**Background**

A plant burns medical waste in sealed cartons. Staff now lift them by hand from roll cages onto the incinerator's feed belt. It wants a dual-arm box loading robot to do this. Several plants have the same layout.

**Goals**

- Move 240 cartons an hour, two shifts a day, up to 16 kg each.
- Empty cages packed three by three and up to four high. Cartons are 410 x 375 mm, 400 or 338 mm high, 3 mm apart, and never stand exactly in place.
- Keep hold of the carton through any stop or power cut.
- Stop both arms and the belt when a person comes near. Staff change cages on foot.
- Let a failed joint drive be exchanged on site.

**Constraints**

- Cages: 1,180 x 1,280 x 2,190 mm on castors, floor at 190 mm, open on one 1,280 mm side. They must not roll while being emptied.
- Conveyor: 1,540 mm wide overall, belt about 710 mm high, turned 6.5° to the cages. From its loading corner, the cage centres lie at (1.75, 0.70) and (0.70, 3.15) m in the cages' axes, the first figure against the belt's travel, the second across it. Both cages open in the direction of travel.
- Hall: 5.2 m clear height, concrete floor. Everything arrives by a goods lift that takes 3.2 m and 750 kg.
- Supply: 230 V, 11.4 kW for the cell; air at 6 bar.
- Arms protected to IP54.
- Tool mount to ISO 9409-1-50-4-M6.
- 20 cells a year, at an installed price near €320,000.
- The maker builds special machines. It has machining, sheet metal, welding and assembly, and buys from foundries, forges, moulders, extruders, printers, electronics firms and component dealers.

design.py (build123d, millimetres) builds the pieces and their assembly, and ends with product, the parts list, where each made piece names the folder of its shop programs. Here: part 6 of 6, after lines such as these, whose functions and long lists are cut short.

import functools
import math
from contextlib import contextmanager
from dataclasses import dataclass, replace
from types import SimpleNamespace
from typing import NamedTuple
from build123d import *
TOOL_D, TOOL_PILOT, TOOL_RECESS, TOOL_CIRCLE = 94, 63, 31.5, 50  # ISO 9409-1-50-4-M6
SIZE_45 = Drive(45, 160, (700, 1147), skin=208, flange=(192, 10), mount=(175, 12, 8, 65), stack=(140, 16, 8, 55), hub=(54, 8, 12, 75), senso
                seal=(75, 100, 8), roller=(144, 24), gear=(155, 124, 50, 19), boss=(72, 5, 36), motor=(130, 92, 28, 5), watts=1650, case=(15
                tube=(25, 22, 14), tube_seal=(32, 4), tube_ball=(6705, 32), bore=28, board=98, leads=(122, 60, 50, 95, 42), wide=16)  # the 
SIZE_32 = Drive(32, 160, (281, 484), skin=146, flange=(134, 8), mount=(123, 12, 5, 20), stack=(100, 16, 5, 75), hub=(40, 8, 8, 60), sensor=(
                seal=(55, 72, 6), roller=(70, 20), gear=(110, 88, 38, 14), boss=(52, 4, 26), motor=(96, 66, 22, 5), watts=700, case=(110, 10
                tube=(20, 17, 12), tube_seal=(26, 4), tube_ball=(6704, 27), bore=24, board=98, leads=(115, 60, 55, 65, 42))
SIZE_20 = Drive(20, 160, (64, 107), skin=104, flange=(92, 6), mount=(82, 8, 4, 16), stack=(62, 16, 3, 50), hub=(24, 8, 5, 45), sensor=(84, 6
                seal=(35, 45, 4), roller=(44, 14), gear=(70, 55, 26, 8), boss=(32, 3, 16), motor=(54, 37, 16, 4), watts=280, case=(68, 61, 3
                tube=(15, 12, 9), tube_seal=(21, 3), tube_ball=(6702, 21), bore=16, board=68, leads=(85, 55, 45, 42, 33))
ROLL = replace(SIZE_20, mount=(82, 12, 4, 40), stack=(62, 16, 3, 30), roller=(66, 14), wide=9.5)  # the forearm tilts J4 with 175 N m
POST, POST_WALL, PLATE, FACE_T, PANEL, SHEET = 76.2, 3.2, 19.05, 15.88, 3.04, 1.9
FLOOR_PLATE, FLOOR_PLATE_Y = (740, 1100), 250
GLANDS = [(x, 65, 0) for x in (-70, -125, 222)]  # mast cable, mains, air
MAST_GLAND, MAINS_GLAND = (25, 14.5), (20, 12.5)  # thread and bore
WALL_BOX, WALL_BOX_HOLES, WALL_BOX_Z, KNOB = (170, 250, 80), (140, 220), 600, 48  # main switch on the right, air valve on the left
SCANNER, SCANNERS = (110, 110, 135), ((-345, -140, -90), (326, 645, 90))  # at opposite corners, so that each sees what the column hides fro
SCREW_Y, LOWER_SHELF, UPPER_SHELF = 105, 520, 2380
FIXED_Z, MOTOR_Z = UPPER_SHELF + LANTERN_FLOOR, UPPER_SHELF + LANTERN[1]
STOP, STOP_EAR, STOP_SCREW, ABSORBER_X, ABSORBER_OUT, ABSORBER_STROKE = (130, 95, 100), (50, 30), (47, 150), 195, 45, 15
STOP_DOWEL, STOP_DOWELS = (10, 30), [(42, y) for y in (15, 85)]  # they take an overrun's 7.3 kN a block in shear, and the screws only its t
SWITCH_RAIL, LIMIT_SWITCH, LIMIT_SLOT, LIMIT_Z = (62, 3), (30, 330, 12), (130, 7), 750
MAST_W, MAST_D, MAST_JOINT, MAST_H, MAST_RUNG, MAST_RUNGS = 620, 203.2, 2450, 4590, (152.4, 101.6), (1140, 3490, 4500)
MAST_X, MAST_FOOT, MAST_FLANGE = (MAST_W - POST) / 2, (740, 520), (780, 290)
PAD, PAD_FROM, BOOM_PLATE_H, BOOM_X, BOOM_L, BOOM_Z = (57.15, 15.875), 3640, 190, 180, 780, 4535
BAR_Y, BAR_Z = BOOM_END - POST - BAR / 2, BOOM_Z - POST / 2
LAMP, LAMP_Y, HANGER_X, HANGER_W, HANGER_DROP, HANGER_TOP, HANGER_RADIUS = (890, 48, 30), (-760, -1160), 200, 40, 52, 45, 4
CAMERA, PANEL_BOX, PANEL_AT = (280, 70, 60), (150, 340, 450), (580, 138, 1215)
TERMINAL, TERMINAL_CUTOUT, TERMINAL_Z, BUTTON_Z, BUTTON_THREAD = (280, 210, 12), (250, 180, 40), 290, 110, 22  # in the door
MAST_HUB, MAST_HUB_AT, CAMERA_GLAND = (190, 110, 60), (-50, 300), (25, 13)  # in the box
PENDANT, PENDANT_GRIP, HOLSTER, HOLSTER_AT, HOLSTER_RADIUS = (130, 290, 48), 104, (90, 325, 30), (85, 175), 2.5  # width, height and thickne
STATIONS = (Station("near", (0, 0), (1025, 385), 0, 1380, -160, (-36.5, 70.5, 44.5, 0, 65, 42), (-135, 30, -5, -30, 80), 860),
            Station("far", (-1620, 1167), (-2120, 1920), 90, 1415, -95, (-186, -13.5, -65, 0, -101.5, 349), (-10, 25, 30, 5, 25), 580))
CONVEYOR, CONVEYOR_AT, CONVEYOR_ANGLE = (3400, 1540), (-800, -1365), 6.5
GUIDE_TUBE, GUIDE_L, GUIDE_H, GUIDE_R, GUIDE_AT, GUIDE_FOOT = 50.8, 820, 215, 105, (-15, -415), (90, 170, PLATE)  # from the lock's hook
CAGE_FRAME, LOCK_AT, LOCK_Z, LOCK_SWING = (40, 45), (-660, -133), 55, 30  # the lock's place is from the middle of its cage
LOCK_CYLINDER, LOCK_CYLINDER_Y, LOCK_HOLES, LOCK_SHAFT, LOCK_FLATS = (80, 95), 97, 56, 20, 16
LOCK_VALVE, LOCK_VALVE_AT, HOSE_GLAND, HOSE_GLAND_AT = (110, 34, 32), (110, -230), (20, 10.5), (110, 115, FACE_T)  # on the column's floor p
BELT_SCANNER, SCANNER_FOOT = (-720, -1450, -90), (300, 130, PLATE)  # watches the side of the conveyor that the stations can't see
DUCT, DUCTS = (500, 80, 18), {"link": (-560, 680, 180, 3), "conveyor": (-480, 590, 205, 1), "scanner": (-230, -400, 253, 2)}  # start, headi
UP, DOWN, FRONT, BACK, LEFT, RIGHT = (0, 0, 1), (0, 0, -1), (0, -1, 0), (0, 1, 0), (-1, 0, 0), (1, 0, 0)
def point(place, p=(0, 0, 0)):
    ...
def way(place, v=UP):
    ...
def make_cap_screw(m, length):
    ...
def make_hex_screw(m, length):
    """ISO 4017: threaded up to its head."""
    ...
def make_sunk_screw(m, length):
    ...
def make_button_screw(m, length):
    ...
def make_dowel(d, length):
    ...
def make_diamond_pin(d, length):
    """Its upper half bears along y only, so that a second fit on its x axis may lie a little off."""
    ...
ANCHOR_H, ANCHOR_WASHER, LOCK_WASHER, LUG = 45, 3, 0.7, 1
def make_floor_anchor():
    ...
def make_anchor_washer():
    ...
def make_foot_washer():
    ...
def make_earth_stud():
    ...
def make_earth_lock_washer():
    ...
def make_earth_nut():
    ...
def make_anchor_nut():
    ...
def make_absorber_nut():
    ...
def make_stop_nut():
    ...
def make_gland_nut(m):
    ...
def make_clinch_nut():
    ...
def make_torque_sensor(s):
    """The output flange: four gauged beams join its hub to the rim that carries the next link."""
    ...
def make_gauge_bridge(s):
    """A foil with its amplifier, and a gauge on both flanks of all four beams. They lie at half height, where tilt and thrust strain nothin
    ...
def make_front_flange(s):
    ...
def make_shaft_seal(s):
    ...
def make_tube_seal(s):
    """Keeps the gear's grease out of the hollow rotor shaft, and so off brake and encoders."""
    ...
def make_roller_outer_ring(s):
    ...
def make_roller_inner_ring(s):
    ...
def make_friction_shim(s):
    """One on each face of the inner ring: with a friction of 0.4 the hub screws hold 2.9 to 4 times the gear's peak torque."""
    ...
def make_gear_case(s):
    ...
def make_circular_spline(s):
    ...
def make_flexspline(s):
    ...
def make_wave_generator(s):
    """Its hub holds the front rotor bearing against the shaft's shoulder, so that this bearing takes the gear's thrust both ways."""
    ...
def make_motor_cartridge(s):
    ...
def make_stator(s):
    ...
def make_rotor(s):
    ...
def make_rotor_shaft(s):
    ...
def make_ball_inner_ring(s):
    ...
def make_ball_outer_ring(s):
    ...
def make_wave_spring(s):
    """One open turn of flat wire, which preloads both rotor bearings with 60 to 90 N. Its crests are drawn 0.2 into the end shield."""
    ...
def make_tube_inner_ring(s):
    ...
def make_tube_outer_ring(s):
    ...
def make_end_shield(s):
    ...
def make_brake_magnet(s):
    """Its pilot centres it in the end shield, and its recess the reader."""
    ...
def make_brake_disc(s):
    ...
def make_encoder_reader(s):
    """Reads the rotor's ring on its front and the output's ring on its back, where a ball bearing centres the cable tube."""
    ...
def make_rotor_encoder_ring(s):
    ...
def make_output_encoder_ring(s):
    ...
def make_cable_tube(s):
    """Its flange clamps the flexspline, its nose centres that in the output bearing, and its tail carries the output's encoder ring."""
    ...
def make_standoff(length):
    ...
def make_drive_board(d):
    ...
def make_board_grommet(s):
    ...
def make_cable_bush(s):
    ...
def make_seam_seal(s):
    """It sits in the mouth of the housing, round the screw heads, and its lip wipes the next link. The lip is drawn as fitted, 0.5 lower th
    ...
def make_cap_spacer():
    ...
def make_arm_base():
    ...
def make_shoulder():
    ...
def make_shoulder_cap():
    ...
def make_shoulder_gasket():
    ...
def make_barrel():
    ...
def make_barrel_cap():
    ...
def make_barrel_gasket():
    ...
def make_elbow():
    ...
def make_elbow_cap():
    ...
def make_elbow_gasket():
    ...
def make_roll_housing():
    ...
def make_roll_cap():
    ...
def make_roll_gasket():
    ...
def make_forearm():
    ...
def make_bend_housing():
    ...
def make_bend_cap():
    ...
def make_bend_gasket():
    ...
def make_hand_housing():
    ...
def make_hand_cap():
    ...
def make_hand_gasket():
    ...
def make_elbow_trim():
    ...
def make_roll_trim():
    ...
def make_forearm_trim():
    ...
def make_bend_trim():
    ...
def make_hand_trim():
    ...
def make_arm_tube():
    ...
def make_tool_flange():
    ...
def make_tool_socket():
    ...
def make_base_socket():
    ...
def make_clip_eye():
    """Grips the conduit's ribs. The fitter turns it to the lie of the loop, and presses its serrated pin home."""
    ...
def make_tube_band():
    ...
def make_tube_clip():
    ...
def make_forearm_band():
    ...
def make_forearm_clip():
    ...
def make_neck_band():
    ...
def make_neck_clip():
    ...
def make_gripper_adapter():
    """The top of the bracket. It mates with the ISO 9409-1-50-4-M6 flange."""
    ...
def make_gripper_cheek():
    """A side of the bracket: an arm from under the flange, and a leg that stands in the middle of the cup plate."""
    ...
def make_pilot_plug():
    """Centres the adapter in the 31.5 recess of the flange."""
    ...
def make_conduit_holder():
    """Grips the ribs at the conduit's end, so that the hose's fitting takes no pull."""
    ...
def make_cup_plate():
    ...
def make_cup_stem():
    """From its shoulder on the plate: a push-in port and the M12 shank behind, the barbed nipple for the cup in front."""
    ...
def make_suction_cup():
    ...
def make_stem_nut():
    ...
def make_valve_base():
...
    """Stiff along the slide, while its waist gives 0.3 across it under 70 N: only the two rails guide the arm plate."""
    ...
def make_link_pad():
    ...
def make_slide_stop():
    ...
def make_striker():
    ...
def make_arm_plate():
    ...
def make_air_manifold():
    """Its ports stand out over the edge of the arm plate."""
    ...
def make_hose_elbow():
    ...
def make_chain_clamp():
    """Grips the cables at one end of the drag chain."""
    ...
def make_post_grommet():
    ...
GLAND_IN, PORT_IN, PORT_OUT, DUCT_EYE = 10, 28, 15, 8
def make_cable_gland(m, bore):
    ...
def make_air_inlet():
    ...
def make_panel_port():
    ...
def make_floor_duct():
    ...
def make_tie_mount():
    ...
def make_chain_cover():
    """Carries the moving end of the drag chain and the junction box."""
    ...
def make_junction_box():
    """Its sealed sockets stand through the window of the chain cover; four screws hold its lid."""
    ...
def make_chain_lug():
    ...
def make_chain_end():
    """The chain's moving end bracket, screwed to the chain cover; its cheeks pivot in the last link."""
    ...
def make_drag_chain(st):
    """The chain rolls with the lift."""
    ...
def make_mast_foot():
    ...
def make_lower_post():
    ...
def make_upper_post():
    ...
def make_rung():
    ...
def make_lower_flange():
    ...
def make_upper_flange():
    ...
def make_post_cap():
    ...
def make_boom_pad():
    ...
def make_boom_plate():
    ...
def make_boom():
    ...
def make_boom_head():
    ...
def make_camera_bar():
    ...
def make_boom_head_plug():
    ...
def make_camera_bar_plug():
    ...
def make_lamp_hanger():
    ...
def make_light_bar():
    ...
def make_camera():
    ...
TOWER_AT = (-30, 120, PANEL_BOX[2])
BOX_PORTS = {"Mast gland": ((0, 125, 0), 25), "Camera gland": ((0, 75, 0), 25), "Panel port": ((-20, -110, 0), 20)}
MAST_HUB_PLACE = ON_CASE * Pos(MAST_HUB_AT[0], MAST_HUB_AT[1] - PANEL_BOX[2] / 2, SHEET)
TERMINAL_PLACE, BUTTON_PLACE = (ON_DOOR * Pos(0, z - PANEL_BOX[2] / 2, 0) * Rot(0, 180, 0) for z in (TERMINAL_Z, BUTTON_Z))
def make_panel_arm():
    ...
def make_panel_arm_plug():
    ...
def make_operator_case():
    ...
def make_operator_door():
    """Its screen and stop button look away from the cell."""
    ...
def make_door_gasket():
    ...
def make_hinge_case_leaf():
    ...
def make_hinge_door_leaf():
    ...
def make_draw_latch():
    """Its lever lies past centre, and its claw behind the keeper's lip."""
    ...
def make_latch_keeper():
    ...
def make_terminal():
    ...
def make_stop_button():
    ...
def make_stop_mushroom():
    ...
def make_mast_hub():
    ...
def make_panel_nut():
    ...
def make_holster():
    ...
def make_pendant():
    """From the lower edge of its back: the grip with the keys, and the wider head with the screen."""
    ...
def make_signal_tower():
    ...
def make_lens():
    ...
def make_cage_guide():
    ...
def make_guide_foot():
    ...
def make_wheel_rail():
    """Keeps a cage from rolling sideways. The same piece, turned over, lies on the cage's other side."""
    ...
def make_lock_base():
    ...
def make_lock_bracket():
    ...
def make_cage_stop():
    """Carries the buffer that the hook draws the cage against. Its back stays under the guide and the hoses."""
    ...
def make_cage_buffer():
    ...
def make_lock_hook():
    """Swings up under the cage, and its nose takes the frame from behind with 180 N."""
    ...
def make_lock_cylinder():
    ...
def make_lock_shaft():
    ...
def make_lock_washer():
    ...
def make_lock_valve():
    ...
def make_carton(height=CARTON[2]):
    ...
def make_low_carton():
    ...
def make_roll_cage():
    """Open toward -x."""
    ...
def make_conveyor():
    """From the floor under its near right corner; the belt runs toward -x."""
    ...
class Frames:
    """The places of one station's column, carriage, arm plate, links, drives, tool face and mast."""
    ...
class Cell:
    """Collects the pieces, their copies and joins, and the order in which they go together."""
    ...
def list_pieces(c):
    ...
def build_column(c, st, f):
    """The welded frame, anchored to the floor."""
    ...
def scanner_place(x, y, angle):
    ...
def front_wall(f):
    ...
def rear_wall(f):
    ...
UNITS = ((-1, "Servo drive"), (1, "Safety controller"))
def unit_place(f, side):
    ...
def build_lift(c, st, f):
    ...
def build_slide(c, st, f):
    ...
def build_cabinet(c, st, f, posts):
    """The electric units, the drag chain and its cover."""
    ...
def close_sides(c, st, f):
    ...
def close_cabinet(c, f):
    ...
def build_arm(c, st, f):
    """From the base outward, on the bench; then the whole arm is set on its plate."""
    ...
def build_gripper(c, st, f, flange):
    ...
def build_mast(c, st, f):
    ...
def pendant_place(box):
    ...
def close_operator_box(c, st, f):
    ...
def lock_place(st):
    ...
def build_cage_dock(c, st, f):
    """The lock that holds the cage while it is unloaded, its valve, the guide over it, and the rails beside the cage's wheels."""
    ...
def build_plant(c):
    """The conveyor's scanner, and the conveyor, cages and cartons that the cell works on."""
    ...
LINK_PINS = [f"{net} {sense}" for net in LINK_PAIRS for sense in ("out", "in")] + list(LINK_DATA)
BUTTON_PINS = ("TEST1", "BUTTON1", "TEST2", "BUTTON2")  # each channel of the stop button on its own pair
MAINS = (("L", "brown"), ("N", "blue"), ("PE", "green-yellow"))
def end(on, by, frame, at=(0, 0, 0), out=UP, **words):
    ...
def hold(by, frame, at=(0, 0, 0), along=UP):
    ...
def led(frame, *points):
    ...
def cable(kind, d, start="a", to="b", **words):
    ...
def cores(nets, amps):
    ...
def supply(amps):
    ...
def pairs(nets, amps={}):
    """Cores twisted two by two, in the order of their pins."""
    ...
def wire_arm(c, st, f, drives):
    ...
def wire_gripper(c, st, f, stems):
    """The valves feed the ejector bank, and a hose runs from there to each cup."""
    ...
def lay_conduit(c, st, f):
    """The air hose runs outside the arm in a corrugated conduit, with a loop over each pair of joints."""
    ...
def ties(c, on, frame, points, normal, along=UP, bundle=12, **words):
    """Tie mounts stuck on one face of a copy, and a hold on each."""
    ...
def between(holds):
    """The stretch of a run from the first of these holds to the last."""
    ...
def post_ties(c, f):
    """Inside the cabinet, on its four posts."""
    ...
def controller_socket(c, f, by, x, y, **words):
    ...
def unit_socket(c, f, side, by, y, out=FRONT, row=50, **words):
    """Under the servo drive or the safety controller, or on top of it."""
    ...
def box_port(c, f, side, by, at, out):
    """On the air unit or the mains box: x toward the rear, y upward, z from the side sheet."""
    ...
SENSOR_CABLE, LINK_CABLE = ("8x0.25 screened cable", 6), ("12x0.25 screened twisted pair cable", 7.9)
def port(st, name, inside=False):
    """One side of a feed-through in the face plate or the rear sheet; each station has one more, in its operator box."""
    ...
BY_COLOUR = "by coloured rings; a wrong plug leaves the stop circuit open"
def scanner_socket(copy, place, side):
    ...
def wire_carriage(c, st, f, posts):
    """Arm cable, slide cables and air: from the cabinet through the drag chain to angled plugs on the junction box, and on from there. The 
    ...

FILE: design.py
def wire_cabinet(c, st, f, posts):
    after, mains = c.last("Mains box"), lambda amps: cores(MAINS, {"L": amps, "N": amps})
    under = lambda by, x: box_port(c, f, 1, by, (x, -WALL_BOX[1] / 2, 55), FRONT)
    beside = lambda x, y: box_port(c, f, 1, "screw", (x, y, WALL_BOX[2]), UP)
    x, z, _ = GLANDS[1]
    c.harness(f"{st.name} mains", after, under("screw", 60), {"by": "open", "at": point(rear_wall(f), (x, z, 70)), "out": way(rear_wall(f), DOWN)}, [["a", 560, "gland", 60, "b"]],
              holds={"gland": hold(c.last("Cable gland"), rear_wall(f), (x, z, 10))}, cables=[cable("3x6 cable", MAINS_GLAND[1], cores=mains(25))])
    c.harness(f"{st.name} earth", after, under("ferrule", 20), end(c.last("Earth stud", 1), "ring M6", f.column * Pos(0, FLOOR_PLATE_Y, LOCK_WASHER), EARTH_SCREW, FRONT, row=UP),
              [["a", 720, *led(f.column, (235, 380, 70), (100, 410, 30)), "b"]], wires=[["PE", "a.1", "b.1", "6 mm2 green-yellow"]])
    c.harness(f"{st.name} arm supply", after, beside(-30, -40), controller_socket(c, f, "M23", 110, 15, keyed="by its insert"), [["a", 160, "b"]], cables=[cable("3x2.5 cable", 9, cores=mains(15))])
    c.harness(f"{st.name} drive supply", after, beside(60, 80), unit_socket(c, f, -1, "M17", 50, keyed="by its insert"),
              [["a", 570, *between(posts.drive), 310, "b"]], holds=posts.drive, cables=[cable("3x1.5 cable", 7.5, cores=mains(9))])
    low, *_, high = posts.safety
    runs = [["a", 230, low], {"via": between(posts.safety), "cover": "ties"}, [high, 310, "b"], ["arm", 420, low], [high, 340, "stop"]]
    ends = {"arm": controller_socket(c, f, "M12 8", 140, 70), "stop": unit_socket(c, f, 1, "M12 8", 16, keyed="the drive's plug can't reach it")}
    cables = [cable("3x0.75 cable", 6, cores=mains(1)), cable(*SENSOR_CABLE, "arm", "stop", amps=0.3)]
    for name, kind, y, below, above in (("rear scanner", SENSOR_CABLE, 62, 800, 320), ("link", LINK_CABLE, 32, 880, 340), ("conveyor", LINK_CABLE, 2, 920, 360)):
        ends |= {name: port(st, name, inside=True), f"{name} input": unit_socket(c, f, 1, "M12 12", y, row=20, keyed=BY_COLOUR)}
        runs += [[name, below, low], [high, above, f"{name} input"]]
        cables.append(cable(*kind, name, f"{name} input", **({"cores": pairs(LINK_PINS)} if kind is LINK_CABLE else {"amps": 0.3})))
    c.harness(f"{st.name} safety", after, box_port(c, f, 1, "screw", (WALL_BOX[0] / 2, 40, 70), RIGHT), unit_socket(c, f, 1, "M17", 50), runs, ends, holds=posts.safety, cables=cables)
    a, b = (end(c.last(unit), "M12 8", unit_place(f, side), (0, -120, UNIT[2])) for side, unit in UNITS)
    c.harness(f"{st.name} drive link", after, a, b, [["a", 255, "b"]], cables=[cable("8x0.25 screened cable", 6, amps=0.3)])
    c.harness(f"{st.name} lift motor", after, unit_socket(c, f, -1, "M17", -50, BACK, keyed="by its insert"), end(c.last("Lift motor"), "M17", f.column, (1 - MOTOR_W / 2, SCREW_Y, MOTOR_Z + 105), LEFT),
              [["a", 240, "b"]], cables=[cable("4x1.5 screened hybrid servo cable", 9, amps=8.5)])

def wire_mast(c, st, f, posts):
    """To the front ports, along the floor to the operator box, and from there up the back of the mast."""
    behind = lambda post, heights, bundle=13: ties(c, c.last(post), f.mast, [(MAST_X, MAST_D, z) for z in heights], BACK, UP, bundle)
    low, middle, high = behind("Lower post", (250, 550, 850), 15), behind("Lower post", (1900, 2250)), behind("Upper post", (2650, 3150, 3650, 4150))
    floor = ties(c, c.last("Mast foot"), f.mast, [(x, 270, PLATE) for x in (-270, 100)], UP, RIGHT, 15)
    boom = ties(c, c.last("Boom"), f.mast, [(BOOM_X - POST / 2, y, BOOM_Z) for y in (-280, -480)], LEFT, FRONT, 13)
    box, after, number = f.mast * Pos(*PANEL_AT), c.last("Tie mount"), STATIONS.index(st) + 1
    top, *_, bottom = posts.mast
    hub = lambda by, x, z=30, out=FRONT: end(c.last("Mast hub"), by, box * MAST_HUB_PLACE, (x, out[1] * MAST_HUB[1] / 2, z), out, keyed="the switch's ports are alike", fitted_in_place=True)
    gland = lambda piece: hold(c.last(piece), box * Pos(BOX_PORTS[piece][0]), (0, 0, -10))
    button = end(f"Stop button-{number}", "solder", box * BUTTON_PLACE, (0, 0, -34), DOWN, pitch=4)
    c.harness(f"{st.name} mast", after, unit_socket(c, f, 1, "M12 power", -64), hub("pluggable 5.08 2", 80, 45),
              [["a", 370, top], {"via": between(posts.mast), "cover": "ties"},
               [bottom, 1120, *led(f.column, (225, 100, 400), (225, 340, 160), (130, 410, 100)), "gland", st.floor_cable, *led(f.column, (110, 710, 30), (330, 748, 26)), *between(floor), 320, *between(low), 515, "box", 280, "b"],
               ["vision", 385, top], ["stop", 395, top], ["box", 280, "switch"], ["box", 340, *led(box, (0, 110, 120), (-30, 40, 150)), "button"],
               ["guard", 400, top], ["limit", 390, top], [bottom, 720, "scanner"], [bottom, 670, "switches"]],
              {"guard": unit_socket(c, f, 1, "M12 12", -14, keyed=BY_COLOUR), "limit": unit_socket(c, f, 1, "M12 12", -32, row=20, keyed=BY_COLOUR),
               "vision": unit_socket(c, f, 1, "M12 8", -62, row=20, keyed="by their codings"), "stop": unit_socket(c, f, 1, "M12 4", -38), "switch": hub("RJ45", 55, 45), "button": button,
               "scanner": port(st, "front scanner", inside=True), "switches": port(st, "limits", inside=True)},
              holds={**posts.mast, "gland": hold(c.last("Mast gland", 1), rear_wall(f), (*GLANDS[0][:2], 10)), "box": gland("Mast gland"), **floor, **low},
              cables=[cable("2x2.5 cable", 8.3, cores=supply(4.4)), cable("Cat6 cable", 6.5, "vision", "switch", amps=0.05), cable("4x0.34 screened twisted pair cable", 5.9, "stop", "button", cores=pairs(BUTTON_PINS)),
                      cable(*SENSOR_CABLE, "guard", "scanner", amps=0.6), cable(*SENSOR_CABLE, "limit", "switches", amps=0.1)])
    lamp_z = BAR_Z - HANGER_DROP - PANEL / 2 - 9
    sockets = [hub("RJ45", 10, 18), *(hub("screw", x, 18) for x in (35, 55, 75))]
    lamps = {f"lamp{k}": end(c.last("Light bar", 1 - k), "lead", f.mast, (x, y + LAMP[1] / 2, lamp_z), BACK) for k, (x, y) in enumerate(zip((110, 160), LAMP_Y))}
    foot, head = next(iter(middle)), list(boom)[-1]
    climb = [*between(middle), 430, point(f.mast, (MAST_X, MAST_D + 60, MAST_JOINT)), *between(high), 760, *led(f.mast, (190, 170, 4330), (140, -70, 4385)), *between(boom)]
    runs = [["a", 285, "box"], {"via": ["box", 1020, *led(box, (-60, 85, -110), (-170, 85, 50)), foot], "cover": "ties"}, {"via": climb, "cover": "ties"}, [head, 385, "b"],
            ["out0", 290, "box"], ["out1", 280, "box"], ["out2", 275, "box"], [head, 385, "power"], [head, 290, "lamp0"], [head, 680, point(f.mast, (150, -760, lamp_z + 30)), "lamp1"]]
    data, power = (end(c.last("Camera"), by, f.mast, (x, BAR_Y + CAMERA[1] / 2, BAR_Z - 25), BACK) for by, x in (("M12 8", 60), ("M12 4", 85)))
    c.harness(f"{st.name} camera", after, sockets[0], data, runs, {"out0": sockets[1], "out1": sockets[2], "out2": sockets[3], "power": power, **lamps}, holds={"box": gland("Camera gland")} | middle | high | boom,
              cables=[cable("Cat6 cable", 6.5, amps=0.05), cable("2x0.5 cable", 5, "out2", "power", cores=supply(0.85)), *(cable("2x0.5 cable", 5, f"out{k}", f"lamp{k}", amps=1.25) for k in (0, 1))])
    c.harness(f"{st.name} terminal", after, hub("RJ45", -20, 45), end(f"Terminal-{number}", "RJ45", box * TERMINAL_PLACE, (20, -TERMINAL_CUTOUT[1] / 2 + 1, -25), FRONT),
              [["a", 220, "b"]], cables=[cable("Cat6 cable", 5, amps=0.5)])
    c.harness(f"{st.name} tower", after, end(c.last("Signal tower"), "lead", box * Pos(TOWER_AT), (0, 0, -12), DOWN), end(c.last("Mast hub"), "screw", box * MAST_HUB_PLACE, (MAST_HUB[0] / 2, 20, 40), RIGHT),
              [["a", 160, "b"]], cables=[cable("4x0.25 cable", 4.5, amps=0.2)])
    socket = lambda z, out: end(c.last("Panel port"), "M12 12", box * Pos(BOX_PORTS["Panel port"][0]), (0, 0, z), out)
    line = cable("8x0.14 screened twisted pair cable", 5.5, amps=0.25)
    c.harness(f"{st.name} pendant socket", after, hub("RJ45", -60, 45), socket(PORT_IN, UP), [["a", 160, "b"]], cables=[line])
    c.harness(f"{st.name} pendant", after, end(c.last("Pendant"), "mould", pendant_place(box), (PENDANT[0] / 2, 0.8 * PENDANT[1], PENDANT[2] / 2), RIGHT), socket(-PORT_OUT, DOWN),
              [["a", 745, *led(box, (-100, -75, 330), (-105, -100, -80), (-60, -110, -135)), "b"]], cables=[line])


def wire_guards(c, st, f):
    """From the ports to both scanners and the lift's limit switches."""
    floor = ties(c, c.last("Floor plate"), f.column, [(x, -118, PLATE) for x in (-110, 60)], UP, RIGHT, 6)
    face = ties(c, c.last("Face plate"), f.column, [(300, 0, 330)], FRONT, UP, 6)
    front, rear = (scanner_socket(c.last("Scanner", 1 - k), f.column * scanner_place(*spot), -1) for k, spot in enumerate(SCANNERS))
    switch = end(c.last("Limit switch"), "lead", front_wall(f) * ON_EDGE, (-38, -LIMIT_Z - LIMIT_SWITCH[1] / 2, -LIMIT_SWITCH[2] / 2), FRONT)
    for name, start, run, holds in (("front scanner", front, [145, *between(floor), 190], floor), ("rear scanner", rear, [74], {}), ("limits", switch, [325, *between(face), 300], face)):
        c.harness(f"{st.name} {name}", c.last("Tie mount"), start, port(st, name), [["a", *run, "b"]], holds=holds, cables=[cable(*SENSOR_CABLE, amps=0.6)])


def wire_lock(c, st, f):
    """Air and the controller's two outputs come through the face plate to the valve, whose hoses are tied under the guide."""
    at, valve, after = lock_place(st), f.column * Pos(*LOCK_VALVE_AT, PLATE), c.last("Hose gland")
    hose, near = ("blue PU hose 6x4", 6), st is STATIONS[0]
    on_valve = lambda by, x, out: end(c.last("Lock valve"), by, valve, (x, out[1] * LOCK_VALVE[1] / 2, LOCK_VALVE[2] * (1 if out is UP else 0.5)), out)
    gland = front_wall(f) * Pos(HOSE_GLAND_AT)
    c.harness(f"{st.name} lock supply", after, box_port(c, f, -1, "fitting", (-WALL_BOX[0] / 2, -110, 65), LEFT), on_valve("fitting", -10, UP),
              [["a", 620, *led(f.column, (-170, 50, 400), (40, 60, 170)), "meet", 40, "gland", 265, "b"], ["output", 480, point(f.column, (40, 70, 170)), "meet"], ["gland", 260, "coils"]],
              {"output": controller_socket(c, f, "M8 4", -150, -110, exit=way(f.column, FRONT), fitted_in_place=True), "coils": on_valve("M8 4", 10, UP)},
              holds={"meet": {"at": point(gland, (0, 0, -30)), "along": way(gland)}, "gland": hold(after, gland, (0, 0, 10))}, cables=[cable(*hose), cable("4x0.25 cable", 4.5, "output", "coils", amps=0.1)])
    holds = {f"tie{k}": {"tie": c.last("Cage guide"), "at": point(at, (GUIDE_AT[0] - 20, y, GUIDE_FOOT[2] + GUIDE_H - 24)), "along": BACK} for k, y in enumerate((300, 230) if near else (-300, 20))}
    (first, last), (to_guide, to_cylinder) = holds, (375, 190) if near else (700, 175)
    ports = [end(c.last("Lock cylinder"), "fitting", at, (x, LOCK_CYLINDER_Y + 15, LOCK_Z + LOCK_CYLINDER[0] / 2)) for x in (-18, 6)]
    c.harness(f"{st.name} lock", after, on_valve("fitting", -10, FRONT), ports[0], [["a", to_guide, *between(holds), to_cylinder, "b"], ["opens", to_guide, first], [last, to_cylinder + 5, "back"]],
              {"opens": on_valve("fitting", 10, FRONT), "back": ports[1]}, holds=holds, cables=[cable(*hose), cable(*hose, "opens", "back")])


def wire_cell(c):
    """Along the floor: the link between the stations, that to the conveyor, and the fifth scanner"""
    near, far = STATIONS
    crossed = pairs(LINK_PINS)
    for out, back in zip(crossed[:-2:2], crossed[1::2]):
        out[0], out[2], back[0], back[2] = f"{out[0]}>{back[0]}", back[1], f"{back[0]}>{out[0]}", out[1]
    conveyor = end(c.last("Conveyor"), "M12 12", Pos(*CONVEYOR_AT) * Rot(0, 0, CONVEYOR_ANGLE), (-80, CONVEYOR[1], 65), BACK)
    lines = {"link": (port(near, "link"), port(far, "link"), 600, 680, cable(*LINK_CABLE, cores=crossed)),
             "conveyor": (port(near, "conveyor"), conveyor, 410, 275, cable(*LINK_CABLE, cores=crossed)),
             "scanner": (scanner_socket("Scanner-1", scanner_place(*SCANNERS[0]), 1), scanner_socket(c.last("Scanner"), scanner_place(*BELT_SCANNER), -1), 290, 160, cable(*LINK_CABLE, amps=0.3))}
    for name, (a, b, first, last, line) in lines.items():
        x, y, heading, count = DUCTS[name]
        places = [Pos(x, y) * Rot(0, 0, heading) * Pos((k + 0.5) * DUCT[0], 0) for k in range(count)]
        c.mounted += (ducts := [c.put("Floor duct", place, "frame") for place in places])
        holds = {mouth: hold(ducts[k], places[k], (side * (DUCT[0] / 2 - 5), 0, DUCT_EYE), RIGHT) for mouth, k, side in (("entry", 0, -1), ("exit", -1, 1))}
        c.harness(f"cell {name}", ducts[-1], a, b, [["a", first, *between(holds), last, "b"]], holds=holds, cables=[line])


AXES = ("lift", "shift", "J1", "J2", "J3", "J4", "J5", "J6")
TO_CAGE = (((0, 0, 0, 0, 0, 0, 0, 0), (0, 0, 0, 0, 0, 0, 0, 0)),
           ((200, 0, 2, -44, 7, 0, 37, 4), (220, 255, -2, 7, -5, 0, -2, -2)),
           ((200, 160, 73, -65, 32, 10, 33, 31), (220, 255, 38, 11, -10, -10, -1, -7)),
           ((200, 320, 136, -82, 51, 0, 31, 52), (220, 255, 66, -6, -2, 0, 8, -24)),
           ((20, 320, 137, -72, 85, 0, -13, 53), (40, 255, 66, -6, -5, 0, 11, -24)),
           ((-160, 320, 132, -41, 93, 0, -52, 49), (-140, 255, 66, -6, -8, 0, 14, -24)))
CYCLE = TO_CAGE[1:] + TO_CAGE[-2::-1]


def locks(angle):
    return {"move": {f"{st.name} lock": angle for st in STATIONS}, "seconds": 0.5}


def build_cell():
    c, held = Cell(), []
    list_pieces(c)
    for st in STATIONS:
        f = Frames(st)
        build_column(c, st, f)
        posts = post_ties(c, f)
        build_lift(c, st, f)
        close_sides(c, st, f)
        build_slide(c, st, f)
        build_cabinet(c, st, f, posts)
        drives, flange = build_arm(c, st, f)
        stems = build_gripper(c, st, f, flange)
        wire_arm(c, st, f, drives)
        wire_gripper(c, st, f, stems)
        lay_conduit(c, st, f)
        wire_carriage(c, st, f, posts)
        wire_cabinet(c, st, f, posts)
        build_mast(c, st, f)
        wire_mast(c, st, f, posts)
        close_operator_box(c, st, f)
        wire_guards(c, st, f)
        build_cage_dock(c, st, f)
        wire_lock(c, st, f)
        close_cabinet(c, f)
        held.append((f.grip, f"{st.name} hand"))
    build_plant(c)
    wire_cell(c)
    for place, body in held:
        c.put("Carton", place, body, BACK, 20)
    return c


if __name__ == "__main__":
    cell = build_cell()
    copies = lambda name, piece: [place * piece for place in cell.places[name]]
    assembly = Compound(children=[
        *copies("Floor plate", make_floor_plate()),  # Floor plate
        *copies("Front post", make_front_post()),  # Front post
        *copies("Rear post", make_rear_post()),  # Rear post
        *copies("Sill", make_sill()),  # Sill
        *copies("Rafter", make_rafter()),  # Rafter
        *copies("Side sheet", make_side_sheet()),  # Side sheet
        *copies("Clinch nut", make_clinch_nut()),  # Clinch nut
        *copies("Upper panel", make_upper_panel()),  # Upper panel
        *copies("Lintel", make_lintel()),  # Lintel
        *copies("Rear sheet", make_rear_sheet()),  # Rear sheet
        *copies("Face plate", make_face_plate()),  # Face plate
        *copies("Lift pad", make_lift_pad()),  # Lift pad
        *copies("Shelf pad", make_shelf_pad()),  # Shelf pad
        *copies("Chain lug", make_chain_lug()),  # Chain lug
        *copies("Floor anchor", make_floor_anchor()),  # Floor anchor
        *copies("Anchor washer", make_anchor_washer()),  # Anchor washer
        *copies("Anchor nut", make_anchor_nut()),  # Anchor nut
        *copies("Panel port", make_panel_port()),  # Panel port
        *copies("Scanner", make_scanner()),  # Scanner
        *copies("Cable gland", make_cable_gland(*MAINS_GLAND)),  # Cable gland
        *copies("Mast gland", make_cable_gland(*MAST_GLAND)),  # Mast gland
        *copies("Gland nut", make_gland_nut(MAINS_GLAND[0])),  # Gland nut
        *copies("Mast gland nut", make_gland_nut(MAST_GLAND[0])),  # Mast gland nut
        *copies("Air inlet", make_air_inlet()),  # Air inlet
        *copies("Tie mount", make_tie_mount()),  # Tie mount
        *copies("Ball screw", make_ball_screw()),  # Ball screw
        *copies("Ball nut", make_ball_nut()),  # Ball nut
        *copies("Nut bracket", make_nut_bracket()),  # Nut bracket
        *copies("Bearing shelf", make_bearing_shelf()),  # Bearing shelf
        *copies("Floating support", make_floating_support()),  # Floating support
        *copies("Motor lantern", make_motor_lantern()),  # Motor lantern
        *copies("Fixed support", make_fixed_support()),  # Fixed support
        *copies("Slot cover", make_slot_cover()),  # Slot cover
        *copies("Screw locknut", make_screw_locknut()),  # Screw locknut
        *copies("Shaft key", make_shaft_key()),  # Shaft key
        *copies("Coupling hub 20", make_coupling_hub(SCREW_END)),  # Coupling hub 20
        *copies("Coupling spider", make_coupling_spider()),  # Coupling spider
        *copies("Lift motor", make_lift_motor()),  # Lift motor
        *copies("Lift motor rotor", make_lift_motor_rotor()),  # Lift motor rotor
        *copies("Coupling hub 22", make_coupling_hub(MOTOR_SHAFT[0])),  # Coupling hub 22
        *copies("Lift rail", make_lift_rail()),  # Lift rail
        *copies("Lift block", make_lift_block()),  # Lift block
        *copies("Limit switch", make_limit_switch()),  # Limit switch
        *copies("Switch rail", make_switch_rail()),  # Switch rail
        *copies("Carriage plate", make_carriage_plate()),  # Carriage plate
        *copies("Platform", make_platform()),  # Platform
        *copies("Gusset", make_gusset()),  # Gusset
        *copies("Slide beam", make_slide_beam()),  # Slide beam
        *copies("Slide pad", make_slide_pad()),  # Slide pad
        *copies("Nut spacer", make_nut_spacer()),  # Nut spacer
        *copies("Lift stop right", make_lift_stop_right()),  # Lift stop right
        *copies("Shock absorber", make_shock_absorber()),  # Shock absorber
        *copies("Absorber nut", make_absorber_nut()),  # Absorber nut
        *copies("Stop nut", make_stop_nut()),  # Stop nut
        *copies("Lift stop left", make_lift_stop_left()),  # Lift stop left
        *copies("Drop hatch", make_drop_hatch()),  # Drop hatch
        *copies("Handle", make_handle()),  # Handle
        *copies("Vent hatch", make_vent_hatch()),  # Vent hatch
        *copies("Vent", make_vent()),  # Vent
        *copies("Slide beam plug", make_slide_beam_plug()),  # Slide beam plug
        *copies("Slide rail", make_slide_rail()),  # Slide rail
        *copies("Slide block", make_slide_block()),  # Slide block
        *copies("Slide module", make_slide_module()),  # Slide module
        *copies("Slider", make_slider()),  # Slider
        *copies("Slide stop", make_slide_stop()),  # Slide stop
        *copies("Drive link", make_drive_link()),  # Drive link
        *copies("Link pad", make_link_pad()),  # Link pad
        *copies("Arm plate", make_arm_plate()),  # Arm plate
        *copies("Striker", make_striker()),  # Striker
        *copies("Air manifold", make_air_manifold()),  # Air manifold
        *copies("Arm controller", make_arm_controller()),  # Arm controller
        *copies("Earth stud", make_earth_stud()),  # Earth stud
        *copies("Earth lock washer", make_earth_lock_washer()),  # Earth lock washer
        *copies("Earth nut", make_earth_nut()),  # Earth nut
        *copies("Servo drive", make_servo_drive()),  # Servo drive
        *copies("Safety controller", make_safety_controller()),  # Safety controller
        *copies("Air unit", make_air_unit()),  # Air unit
        *copies("Mains box", make_mains_box()),  # Mains box
        *copies("Drag chain", make_drag_chain(STATIONS[0])),  # Drag chain
        *copies("Chain clamp", make_chain_clamp()),  # Chain clamp
        *copies("Post grommet", make_post_grommet()),  # Post grommet
        *copies("Chain cover", make_chain_cover()),  # Chain cover
        *copies("Chain end", make_chain_end()),  # Chain end
        *copies("Junction box", make_junction_box()),  # Junction box
        *copies("Arm base", make_arm_base()),  # Arm base
        *copies("Base socket", make_base_socket()),  # Base socket
        *copies("Motor cartridge 45", make_motor_cartridge(SIZE_45)),  # Motor cartridge 45
        *copies("Stator 45", make_stator(SIZE_45)),  # Stator 45
        *copies("Rotor shaft 45", make_rotor_shaft(SIZE_45)),  # Rotor shaft 45
        *copies("Rotor 45", make_rotor(SIZE_45)),  # Rotor 45
        *copies("Ball outer ring 45", make_ball_outer_ring(SIZE_45)),  # Ball outer ring 45
        *copies("Ball inner ring 45", make_ball_inner_ring(SIZE_45)),  # Ball inner ring 45
        *copies("Wave spring 45", make_wave_spring(SIZE_45)),  # Wave spring 45
        *copies("End shield 45", make_end_shield(SIZE_45)),  # End shield 45
        *copies("Wave generator 45", make_wave_generator(SIZE_45)),  # Wave generator 45
        *copies("Tube seal 45", make_tube_seal(SIZE_45)),  # Tube seal 45
        *copies("Brake magnet 45", make_brake_magnet(SIZE_45)),  # Brake magnet 45
        *copies("Brake disc 45", make_brake_disc(SIZE_45)),  # Brake disc 45
        *copies("Rotor encoder ring 45", make_rotor_encoder_ring(SIZE_45)),  # Rotor encoder ring 45
        *copies("Encoder reader 45", make_encoder_reader(SIZE_45)),  # Encoder reader 45
        *copies("Circular spline 45", make_circular_spline(SIZE_45)),  # Circular spline 45
        *copies("Gear case 45", make_gear_case(SIZE_45)),  # Gear case 45
        *copies("Cable tube 45", make_cable_tube(SIZE_45)),  # Cable tube 45
        *copies("Flexspline 45", make_flexspline(SIZE_45)),  # Flexspline 45
        *copies("Friction shim 45", make_friction_shim(SIZE_45)),  # Friction shim 45
        *copies("Roller outer ring 45", make_roller_outer_ring(SIZE_45)),  # Roller outer ring 45
        *copies("Roller inner ring 45", make_roller_inner_ring(SIZE_45)),  # Roller inner ring 45
        *copies("Front flange 45", make_front_flange(SIZE_45)),  # Front flange 45
        *copies("Shaft seal 45", make_shaft_seal(SIZE_45)),  # Shaft seal 45
        *copies("Tube outer ring 45", make_tube_outer_ring(SIZE_45)),  # Tube outer ring 45
        *copies("Tube inner ring 45", make_tube_inner_ring(SIZE_45)),  # Tube inner ring 45
        *copies("Output encoder ring 45", make_output_encoder_ring(SIZE_45)),  # Output encoder ring 45
        *copies("Standoff 30", make_standoff(30)),  # Standoff 30
        *copies("Drive board 98", make_drive_board(98)),  # Drive board 98
        *copies("Board grommet 45", make_board_grommet(SIZE_45)),  # Board grommet 45
        *copies("Seam seal 45", make_seam_seal(SIZE_45)),  # Seam seal 45
        *copies("Torque sensor 45", make_torque_sensor(SIZE_45)),  # Torque sensor 45
        *copies("Gauge bridge 45", make_gauge_bridge(SIZE_45)),  # Gauge bridge 45
        *copies("Cable bush 45", make_cable_bush(SIZE_45)),  # Cable bush 45
        *copies("Shoulder", make_shoulder()),  # Shoulder
        *copies("Barrel", make_barrel()),  # Barrel
        *copies("Arm tube", make_arm_tube()),  # Arm tube
        *copies("Elbow", make_elbow()),  # Elbow
        *copies("Motor cartridge 32", make_motor_cartridge(SIZE_32)),  # Motor cartridge 32
        *copies("Stator 32", make_stator(SIZE_32)),  # Stator 32
        *copies("Rotor shaft 32", make_rotor_shaft(SIZE_32)),  # Rotor shaft 32
        *copies("Rotor 32", make_rotor(SIZE_32)),  # Rotor 32
        *copies("Ball outer ring 32", make_ball_outer_ring(SIZE_32)),  # Ball outer ring 32
        *copies("Ball inner ring 32", make_ball_inner_ring(SIZE_32)),  # Ball inner ring 32
        *copies("Wave spring 32", make_wave_spring(SIZE_32)),  # Wave spring 32
        *copies("End shield 32", make_end_shield(SIZE_32)),  # End shield 32
        *copies("Wave generator 32", make_wave_generator(SIZE_32)),  # Wave generator 32
        *copies("Tube seal 32", make_tube_seal(SIZE_32)),  # Tube seal 32
        *copies("Brake magnet 32", make_brake_magnet(SIZE_32)),  # Brake magnet 32
        *copies("Brake disc 32", make_brake_disc(SIZE_32)),  # Brake disc 32
        *copies("Rotor encoder ring 32", make_rotor_encoder_ring(SIZE_32)),  # Rotor encoder ring 32
        *copies("Encoder reader 32", make_encoder_reader(SIZE_32)),  # Encoder reader 32
        *copies("Circular spline 32", make_circular_spline(SIZE_32)),  # Circular spline 32
        *copies("Gear case 32", make_gear_case(SIZE_32)),  # Gear case 32
        *copies("Cable tube 32", make_cable_tube(SIZE_32)),  # Cable tube 32
        *copies("Flexspline 32", make_flexspline(SIZE_32)),  # Flexspline 32
        *copies("Friction shim 32", make_friction_shim(SIZE_32)),  # Friction shim 32
        *copies("Roller outer ring 32", make_roller_outer_ring(SIZE_32)),  # Roller outer ring 32
        *copies("Roller inner ring 32", make_roller_inner_ring(SIZE_32)),  # Roller inner ring 32
        *copies("Front flange 32", make_front_flange(SIZE_32)),  # Front flange 32
        *copies("Shaft seal 32", make_shaft_seal(SIZE_32)),  # Shaft seal 32
        *copies("Tube outer ring 32", make_tube_outer_ring(SIZE_32)),  # Tube outer ring 32
        *copies("Tube inner ring 32", make_tube_inner_ring(SIZE_32)),  # Tube inner ring 32
        *copies("Output encoder ring 32", make_output_encoder_ring(SIZE_32)),  # Output encoder ring 32
        *copies("Board grommet 32", make_board_grommet(SIZE_32)),  # Board grommet 32
        *copies("Seam seal 32", make_seam_seal(SIZE_32)),  # Seam seal 32
        *copies("Torque sensor 32", make_torque_sensor(SIZE_32)),  # Torque sensor 32
        *copies("Gauge bridge 32", make_gauge_bridge(SIZE_32)),  # Gauge bridge 32
        *copies("Cable bush 32", make_cable_bush(SIZE_32)),  # Cable bush 32
        *copies("Roll housing", make_roll_housing()),  # Roll housing
        *copies("Motor cartridge 20", make_motor_cartridge(SIZE_20)),  # Motor cartridge 20
        *copies("Stator 20", make_stator(SIZE_20)),  # Stator 20
        *copies("Rotor shaft 20", make_rotor_shaft(SIZE_20)),  # Rotor shaft 20
        *copies("Rotor 20", make_rotor(SIZE_20)),  # Rotor 20
        *copies("Ball outer ring 20", make_ball_outer_ring(SIZE_20)),  # Ball outer ring 20
        *copies("Ball inner ring 20", make_ball_inner_ring(SIZE_20)),  # Ball inner ring 20
        *copies("Wave spring 20", make_wave_spring(SIZE_20)),  # Wave spring 20
        *copies("End shield 20", make_end_shield(SIZE_20)),  # End shield 20
        *copies("Wave generator 20", make_wave_generator(SIZE_20)),  # Wave generator 20
        *copies("Tube seal 20", make_tube_seal(SIZE_20)),  # Tube seal 20
        *copies("Brake magnet 20", make_brake_magnet(SIZE_20)),  # Brake magnet 20
        *copies("Brake disc 20", make_brake_disc(SIZE_20)),  # Brake disc 20
        *copies("Rotor encoder ring 20", make_rotor_encoder_ring(SIZE_20)),  # Rotor encoder ring 20
        *copies("Encoder reader 20", make_encoder_reader(SIZE_20)),  # Encoder reader 20
        *copies("Circular spline 20", make_circular_spline(SIZE_20)),  # Circular spline 20
        *copies("Roll case", make_gear_case(ROLL)),  # Roll case
        *copies("Cable tube 20", make_cable_tube(SIZE_20)),  # Cable tube 20
        *copies("Flexspline 20", make_flexspline(SIZE_20)),  # Flexspline 20
        *copies("Friction shim 20", make_friction_shim(SIZE_20)),  # Friction shim 20
        *copies("Roll outer ring", make_roller_outer_ring(ROLL)),  # Roll outer ring
        *copies("Roll inner ring", make_roller_inner_ring(ROLL)),  # Roll inner ring
        *copies("Roll flange", make_front_flange(ROLL)),  # Roll flange
        *copies("Shaft seal 20", make_shaft_seal(SIZE_20)),  # Shaft seal 20
        *copies("Tube outer ring 20", make_tube_outer_ring(SIZE_20)),  # Tube outer ring 20
        *copies("Tube inner ring 20", make_tube_inner_ring(SIZE_20)),  # Tube inner ring 20
        *copies("Output encoder ring 20", make_output_encoder_ring(SIZE_20)),  # Output encoder ring 20
        *copies("Standoff 25", make_standoff(25)),  # Standoff 25
        *copies("Drive board 68", make_drive_board(68)),  # Drive board 68
        *copies("Board grommet 20", make_board_grommet(SIZE_20)),  # Board grommet 20
        *copies("Seam seal 20", make_seam_seal(SIZE_20)),  # Seam seal 20
        *copies("Torque sensor 20", make_torque_sensor(SIZE_20)),  # Torque sensor 20
        *copies("Gauge bridge 20", make_gauge_bridge(SIZE_20)),  # Gauge bridge 20
        *copies("Cable bush 20", make_cable_bush(SIZE_20)),  # Cable bush 20
        *copies("Forearm", make_forearm()),  # Forearm
        *copies("Bend housing", make_bend_housing()),  # Bend housing
        *copies("Gear case 20", make_gear_case(SIZE_20)),  # Gear case 20
        *copies("Roller outer ring 20", make_roller_outer_ring(SIZE_20)),  # Roller outer ring 20
        *copies("Roller inner ring 20", make_roller_inner_ring(SIZE_20)),  # Roller inner ring 20
        *copies("Front flange 20", make_front_flange(SIZE_20)),  # Front flange 20
        *copies("Hand housing", make_hand_housing()),  # Hand housing
        *copies("Tool flange", make_tool_flange()),  # Tool flange
        *copies("Tool socket", make_tool_socket()),  # Tool socket
        *copies("Shoulder gasket", make_shoulder_gasket()),  # Shoulder gasket
        *copies("Cap spacer", make_cap_spacer()),  # Cap spacer
        *copies("Shoulder cap", make_shoulder_cap()),  # Shoulder cap
        *copies("Barrel gasket", make_barrel_gasket()),  # Barrel gasket
        *copies("Barrel cap", make_barrel_cap()),  # Barrel cap
        *copies("Elbow gasket", make_elbow_gasket()),  # Elbow gasket
        *copies("Elbow cap", make_elbow_cap()),  # Elbow cap
        *copies("Roll gasket", make_roll_gasket()),  # Roll gasket
        *copies("Roll cap", make_roll_cap()),  # Roll cap
        *copies("Bend gasket", make_bend_gasket()),  # Bend gasket
        *copies("Bend cap", make_bend_cap()),  # Bend cap
        *copies("Hand gasket", make_hand_gasket()),  # Hand gasket
        *copies("Hand cap", make_hand_cap()),  # Hand cap
        *copies("Elbow trim", make_elbow_trim()),  # Elbow trim
        *copies("Roll trim", make_roll_trim()),  # Roll trim
        *copies("Forearm trim", make_forearm_trim()),  # Forearm trim
        *copies("Bend trim", make_bend_trim()),  # Bend trim
        *copies("Hand trim", make_hand_trim()),  # Hand trim
        *copies("Foot washer", make_foot_washer()),  # Foot washer
        *copies("Tube clip", make_tube_clip()),  # Tube clip
        *copies("Tube band", make_tube_band()),  # Tube band
        *copies("Forearm clip", make_forearm_clip()),  # Forearm clip
        *copies("Forearm band", make_forearm_band()),  # Forearm band
        *copies("Neck clip", make_neck_clip()),  # Neck clip
        *copies("Neck band", make_neck_band()),  # Neck band
        *copies("Gripper adapter", make_gripper_adapter()),  # Gripper adapter
        *copies("Pilot plug", make_pilot_plug()),  # Pilot plug

        *copies("Conduit holder", make_conduit_holder()),  # Conduit holder
        *copies("Cup plate", make_cup_plate()),  # Cup plate
        *copies("Cup stem", make_cup_stem()),  # Cup stem
        *copies("Stem nut", make_stem_nut()),  # Stem nut
        *copies("Suction cup", make_suction_cup()),  # Suction cup
        *copies("Ejector", make_ejector()),  # Ejector
        *copies("Mast foot", make_mast_foot()),  # Mast foot
        *copies("Lower post", make_lower_post()),  # Lower post
        *copies("Rung", make_rung()),  # Rung
        *copies("Lower flange", make_lower_flange()),  # Lower flange
        *copies("Panel arm", make_panel_arm()),  # Panel arm
        *copies("Upper flange", make_upper_flange()),  # Upper flange
        *copies("Upper post", make_upper_post()),  # Upper post
        *copies("Post cap", make_post_cap()),  # Post cap
        *copies("Boom pad", make_boom_pad()),  # Boom pad
        *copies("Boom plate", make_boom_plate()),  # Boom plate
        *copies("Boom", make_boom()),  # Boom
        *copies("Boom head", make_boom_head()),  # Boom head
        *copies("Camera bar", make_camera_bar()),  # Camera bar
        *copies("Camera", make_camera()),  # Camera
        *copies("Lamp hanger", make_lamp_hanger()),  # Lamp hanger
        *copies("Light bar", make_light_bar()),  # Light bar
        *copies("Panel arm plug", make_panel_arm_plug()),  # Panel arm plug
        *copies("Boom head plug", make_boom_head_plug()),  # Boom head plug
        *copies("Camera bar plug", make_camera_bar_plug()),  # Camera bar plug
        *copies("Signal tower", make_signal_tower()),  # Signal tower
        *copies("Green lens", make_lens()),  # Green lens
        *copies("Amber lens", make_lens()),  # Amber lens
        *copies("Red lens", make_lens()),  # Red lens
        *copies("Rear door", make_rear_door()),  # Rear door
        *copies("Roof", make_roof()),  # Roof
        *copies("Lift hatch", make_lift_hatch()),  # Lift hatch
        *copies("Far drag chain", make_drag_chain(STATIONS[1])),  # Far drag chain
        *copies("Guide foot", make_guide_foot()),  # Guide foot
        *copies("Cage guide", make_cage_guide()),  # Cage guide
        *copies("Wheel rail", make_wheel_rail()),  # Wheel rail
        *copies("Scanner foot", make_scanner_foot()),  # Scanner foot
        *copies("Conveyor", make_conveyor()),  # Conveyor
        *copies("Low carton", make_low_carton()),  # Low carton
        *copies("Carton", make_carton()),  # Carton
        *copies("Roll cage", make_roll_cage()),  # Roll cage
        *copies("Floor duct", make_floor_duct()),  # Floor duct
        *copies("Valve base", make_valve_base()),  # Valve base
        *copies("Solenoid valve", make_solenoid_valve()),  # Solenoid valve
        *copies("Ejector base", make_ejector_base()),  # Ejector base
        *copies("Vacuum switch", make_vacuum_switch()),  # Vacuum switch
        *copies("Silencer", make_silencer()),  # Silencer
        *copies("Gripper cheek", make_gripper_cheek()),  # Gripper cheek
        *copies("Operator case", make_operator_case()),  # Operator case
        *copies("Holster", make_holster()),  # Holster
        *copies("Camera gland", make_cable_gland(*CAMERA_GLAND)),  # Camera gland
        *copies("Mast hub", make_mast_hub()),  # Mast hub
        *copies("Panel nut", make_panel_nut()),  # Panel nut
        *copies("Pendant", make_pendant()),  # Pendant
        *copies("Operator door", make_operator_door()),  # Operator door
        *copies("Door gasket", make_door_gasket()),  # Door gasket
        *copies("Terminal", make_terminal()),  # Terminal
        *copies("Stop button", make_stop_button()),  # Stop button
        *copies("Stop mushroom", make_stop_mushroom()),  # Stop mushroom
        *copies("Stop button nut", make_gland_nut(BUTTON_THREAD)),  # Stop button nut
        *copies("Hinge case leaf", make_hinge_case_leaf()),  # Hinge case leaf
        *copies("Hinge door leaf", make_hinge_door_leaf()),  # Hinge door leaf
        *copies("Draw latch", make_draw_latch()),  # Draw latch
        *copies("Latch keeper", make_latch_keeper()),  # Latch keeper
        *copies("Lock base", make_lock_base()),  # Lock base
        *copies("Lock bracket", make_lock_bracket()),  # Lock bracket
        *copies("Cage stop", make_cage_stop()),  # Cage stop
        *copies("Cage buffer", make_cage_buffer()),  # Cage buffer
        *copies("Lock cylinder", make_lock_cylinder()),  # Lock cylinder
        *copies("Lock shaft", make_lock_shaft()),  # Lock shaft
        *copies("Lock hook", make_lock_hook()),  # Lock hook
        *copies("Lock washer", make_lock_washer()),  # Lock washer
        *copies("Lock valve", make_lock_valve()),  # Lock valve
        *copies("Hose gland", make_cable_gland(*HOSE_GLAND)),  # Hose gland
        *copies("Clip eye", make_clip_eye()),  # Clip eye
        *copies("Hose elbow", make_hose_elbow()),  # Hose elbow
        *copies("Button screw M3x8", make_button_screw(3, 8)),  # Button screw M3x8
        *copies("Button screw M4x8", make_button_screw(4, 8)),  # Button screw M4x8
        *copies("Button screw M5x10", make_button_screw(5, 10)),  # Button screw M5x10
        *copies("Button screw M6x16", make_button_screw(6, 16)),  # Button screw M6x16
        *copies("Cap screw M3x16", make_cap_screw(3, 16)),  # Cap screw M3x16
        *copies("Cap screw M3x25", make_cap_screw(3, 25)),  # Cap screw M3x25
        *copies("Cap screw M3x30", make_cap_screw(3, 30)),  # Cap screw M3x30
        *copies("Cap screw M3x50", make_cap_screw(3, 50)),  # Cap screw M3x50
        *copies("Cap screw M4x16", make_cap_screw(4, 16)),  # Cap screw M4x16
        *copies("Cap screw M4x30", make_cap_screw(4, 30)),  # Cap screw M4x30
        *copies("Cap screw M4x40", make_cap_screw(4, 40)),  # Cap screw M4x40
        *copies("Cap screw M5x16", make_cap_screw(5, 16)),  # Cap screw M5x16
        *copies("Cap screw M5x20", make_cap_screw(5, 20)),  # Cap screw M5x20
        *copies("Cap screw M5x25", make_cap_screw(5, 25)),  # Cap screw M5x25
        *copies("Cap screw M5x45", make_cap_screw(5, 45)),  # Cap screw M5x45
        *copies("Cap screw M5x75", make_cap_screw(5, 75)),  # Cap screw M5x75
        *copies("Cap screw M6x12", make_cap_screw(6, 12)),  # Cap screw M6x12
        *copies("Cap screw M6x20", make_cap_screw(6, 20)),  # Cap screw M6x20
        *copies("Cap screw M6x25", make_cap_screw(6, 25)),  # Cap screw M6x25
        *copies("Cap screw M6x45", make_cap_screw(6, 45)),  # Cap screw M6x45
        *copies("Cap screw M6x50", make_cap_screw(6, 50)),  # Cap screw M6x50
        *copies("Cap screw M6x80", make_cap_screw(6, 80)),  # Cap screw M6x80
        *copies("Cap screw M8x16", make_cap_screw(8, 16)),  # Cap screw M8x16
        *copies("Cap screw M8x30", make_cap_screw(8, 30)),  # Cap screw M8x30
        *copies("Cap screw M8x35", make_cap_screw(8, 35)),  # Cap screw M8x35
        *copies("Cap screw M8x40", make_cap_screw(8, 40)),  # Cap screw M8x40
        *copies("Cap screw M8x55", make_cap_screw(8, 55)),  # Cap screw M8x55
        *copies("Cap screw M8x60", make_cap_screw(8, 60)),  # Cap screw M8x60
        *copies("Cap screw M8x65", make_cap_screw(8, 65)),  # Cap screw M8x65
        *copies("Cap screw M10x30", make_cap_screw(10, 30)),  # Cap screw M10x30
        *copies("Cap screw M10x35", make_cap_screw(10, 35)),  # Cap screw M10x35
        *copies("Cap screw M10x40", make_cap_screw(10, 40)),  # Cap screw M10x40
        *copies("Cap screw M10x110", make_cap_screw(10, 110)),  # Cap screw M10x110
        *copies("Cap screw M12x35", make_cap_screw(12, 35)),  # Cap screw M12x35
        *copies("Cap screw M12x40", make_cap_screw(12, 40)),  # Cap screw M12x40
        *copies("Cap screw M12x75", make_cap_screw(12, 75)),  # Cap screw M12x75
        *copies("Diamond pin 3x8", make_diamond_pin(3, 8)),  # Diamond pin 3x8
        *copies("Diamond pin 4x10", make_diamond_pin(4, 10)),  # Diamond pin 4x10
        *copies("Diamond pin 6x14", make_diamond_pin(6, 14)),  # Diamond pin 6x14
        *copies("Dowel 6x16", make_dowel(6, 16)),  # Dowel 6x16
        *copies("Dowel 8x20", make_dowel(8, 20)),  # Dowel 8x20
        *copies("Dowel 10x30", make_dowel(*STOP_DOWEL)),  # Dowel 10x30
        *copies("Hex screw M12x150", make_hex_screw(12, STOP_SCREW[1])),  # Hex screw M12x150
        *copies("Sunk screw M4x12", make_sunk_screw(4, 12)),  # Sunk screw M4x12
        *copies("Sunk screw M5x12", make_sunk_screw(5, 12)),  # Sunk screw M5x12
        *copies("Sunk screw M5x16", make_sunk_screw(5, 16)),  # Sunk screw M5x16
        *copies("Sunk screw M6x16", make_sunk_screw(6, 16)),  # Sunk screw M6x16
        *copies("Sunk screw M6x20", make_sunk_screw(6, 20)),  # Sunk screw M6x20
        *copies("Sunk screw M6x40", make_sunk_screw(6, 40)),  # Sunk screw M6x40
        *copies("Sunk screw M8x25", make_sunk_screw(8, 25)),  # Sunk screw M8x25
    ])
    product = {
        "name": "Two-arm carton loading cell",
        "yearly": 20,
        "pieces": {name: cell.pieces[name] for name in cell.places},
        "bodies": cell.bodies,
        "joins": cell.joins,
        "joints": cell.joints,
        "stops": cell.stops,
        "couples": cell.couples,
        "drives": cell.drives,
        "tools": cell.tools,
        "harnesses": cell.harnesses,
        "order": cell.order,
        "stands": False,
        "mounted": cell.mounted,
        "show": [locks(-LOCK_SWING), *({"move": {f"{st.name} {axis}": value for st, pose in zip(STATIONS, poses) for axis, value in zip(AXES, pose)}, "seconds": 1.2} for poses in CYCLE), locks(0)],
        "spec": {"grams": 2300000,  # two arms of 75 kg, and wheel rails of 50 kg in all; grippers, lifts, columns and masts are an estimate
                 "volts": 230, "watts": 11400,
                 "mates": [[f"Tool flange-{k}", f"PCD {TOOL_CIRCLE}"] for k in (1, 2)]},
    }
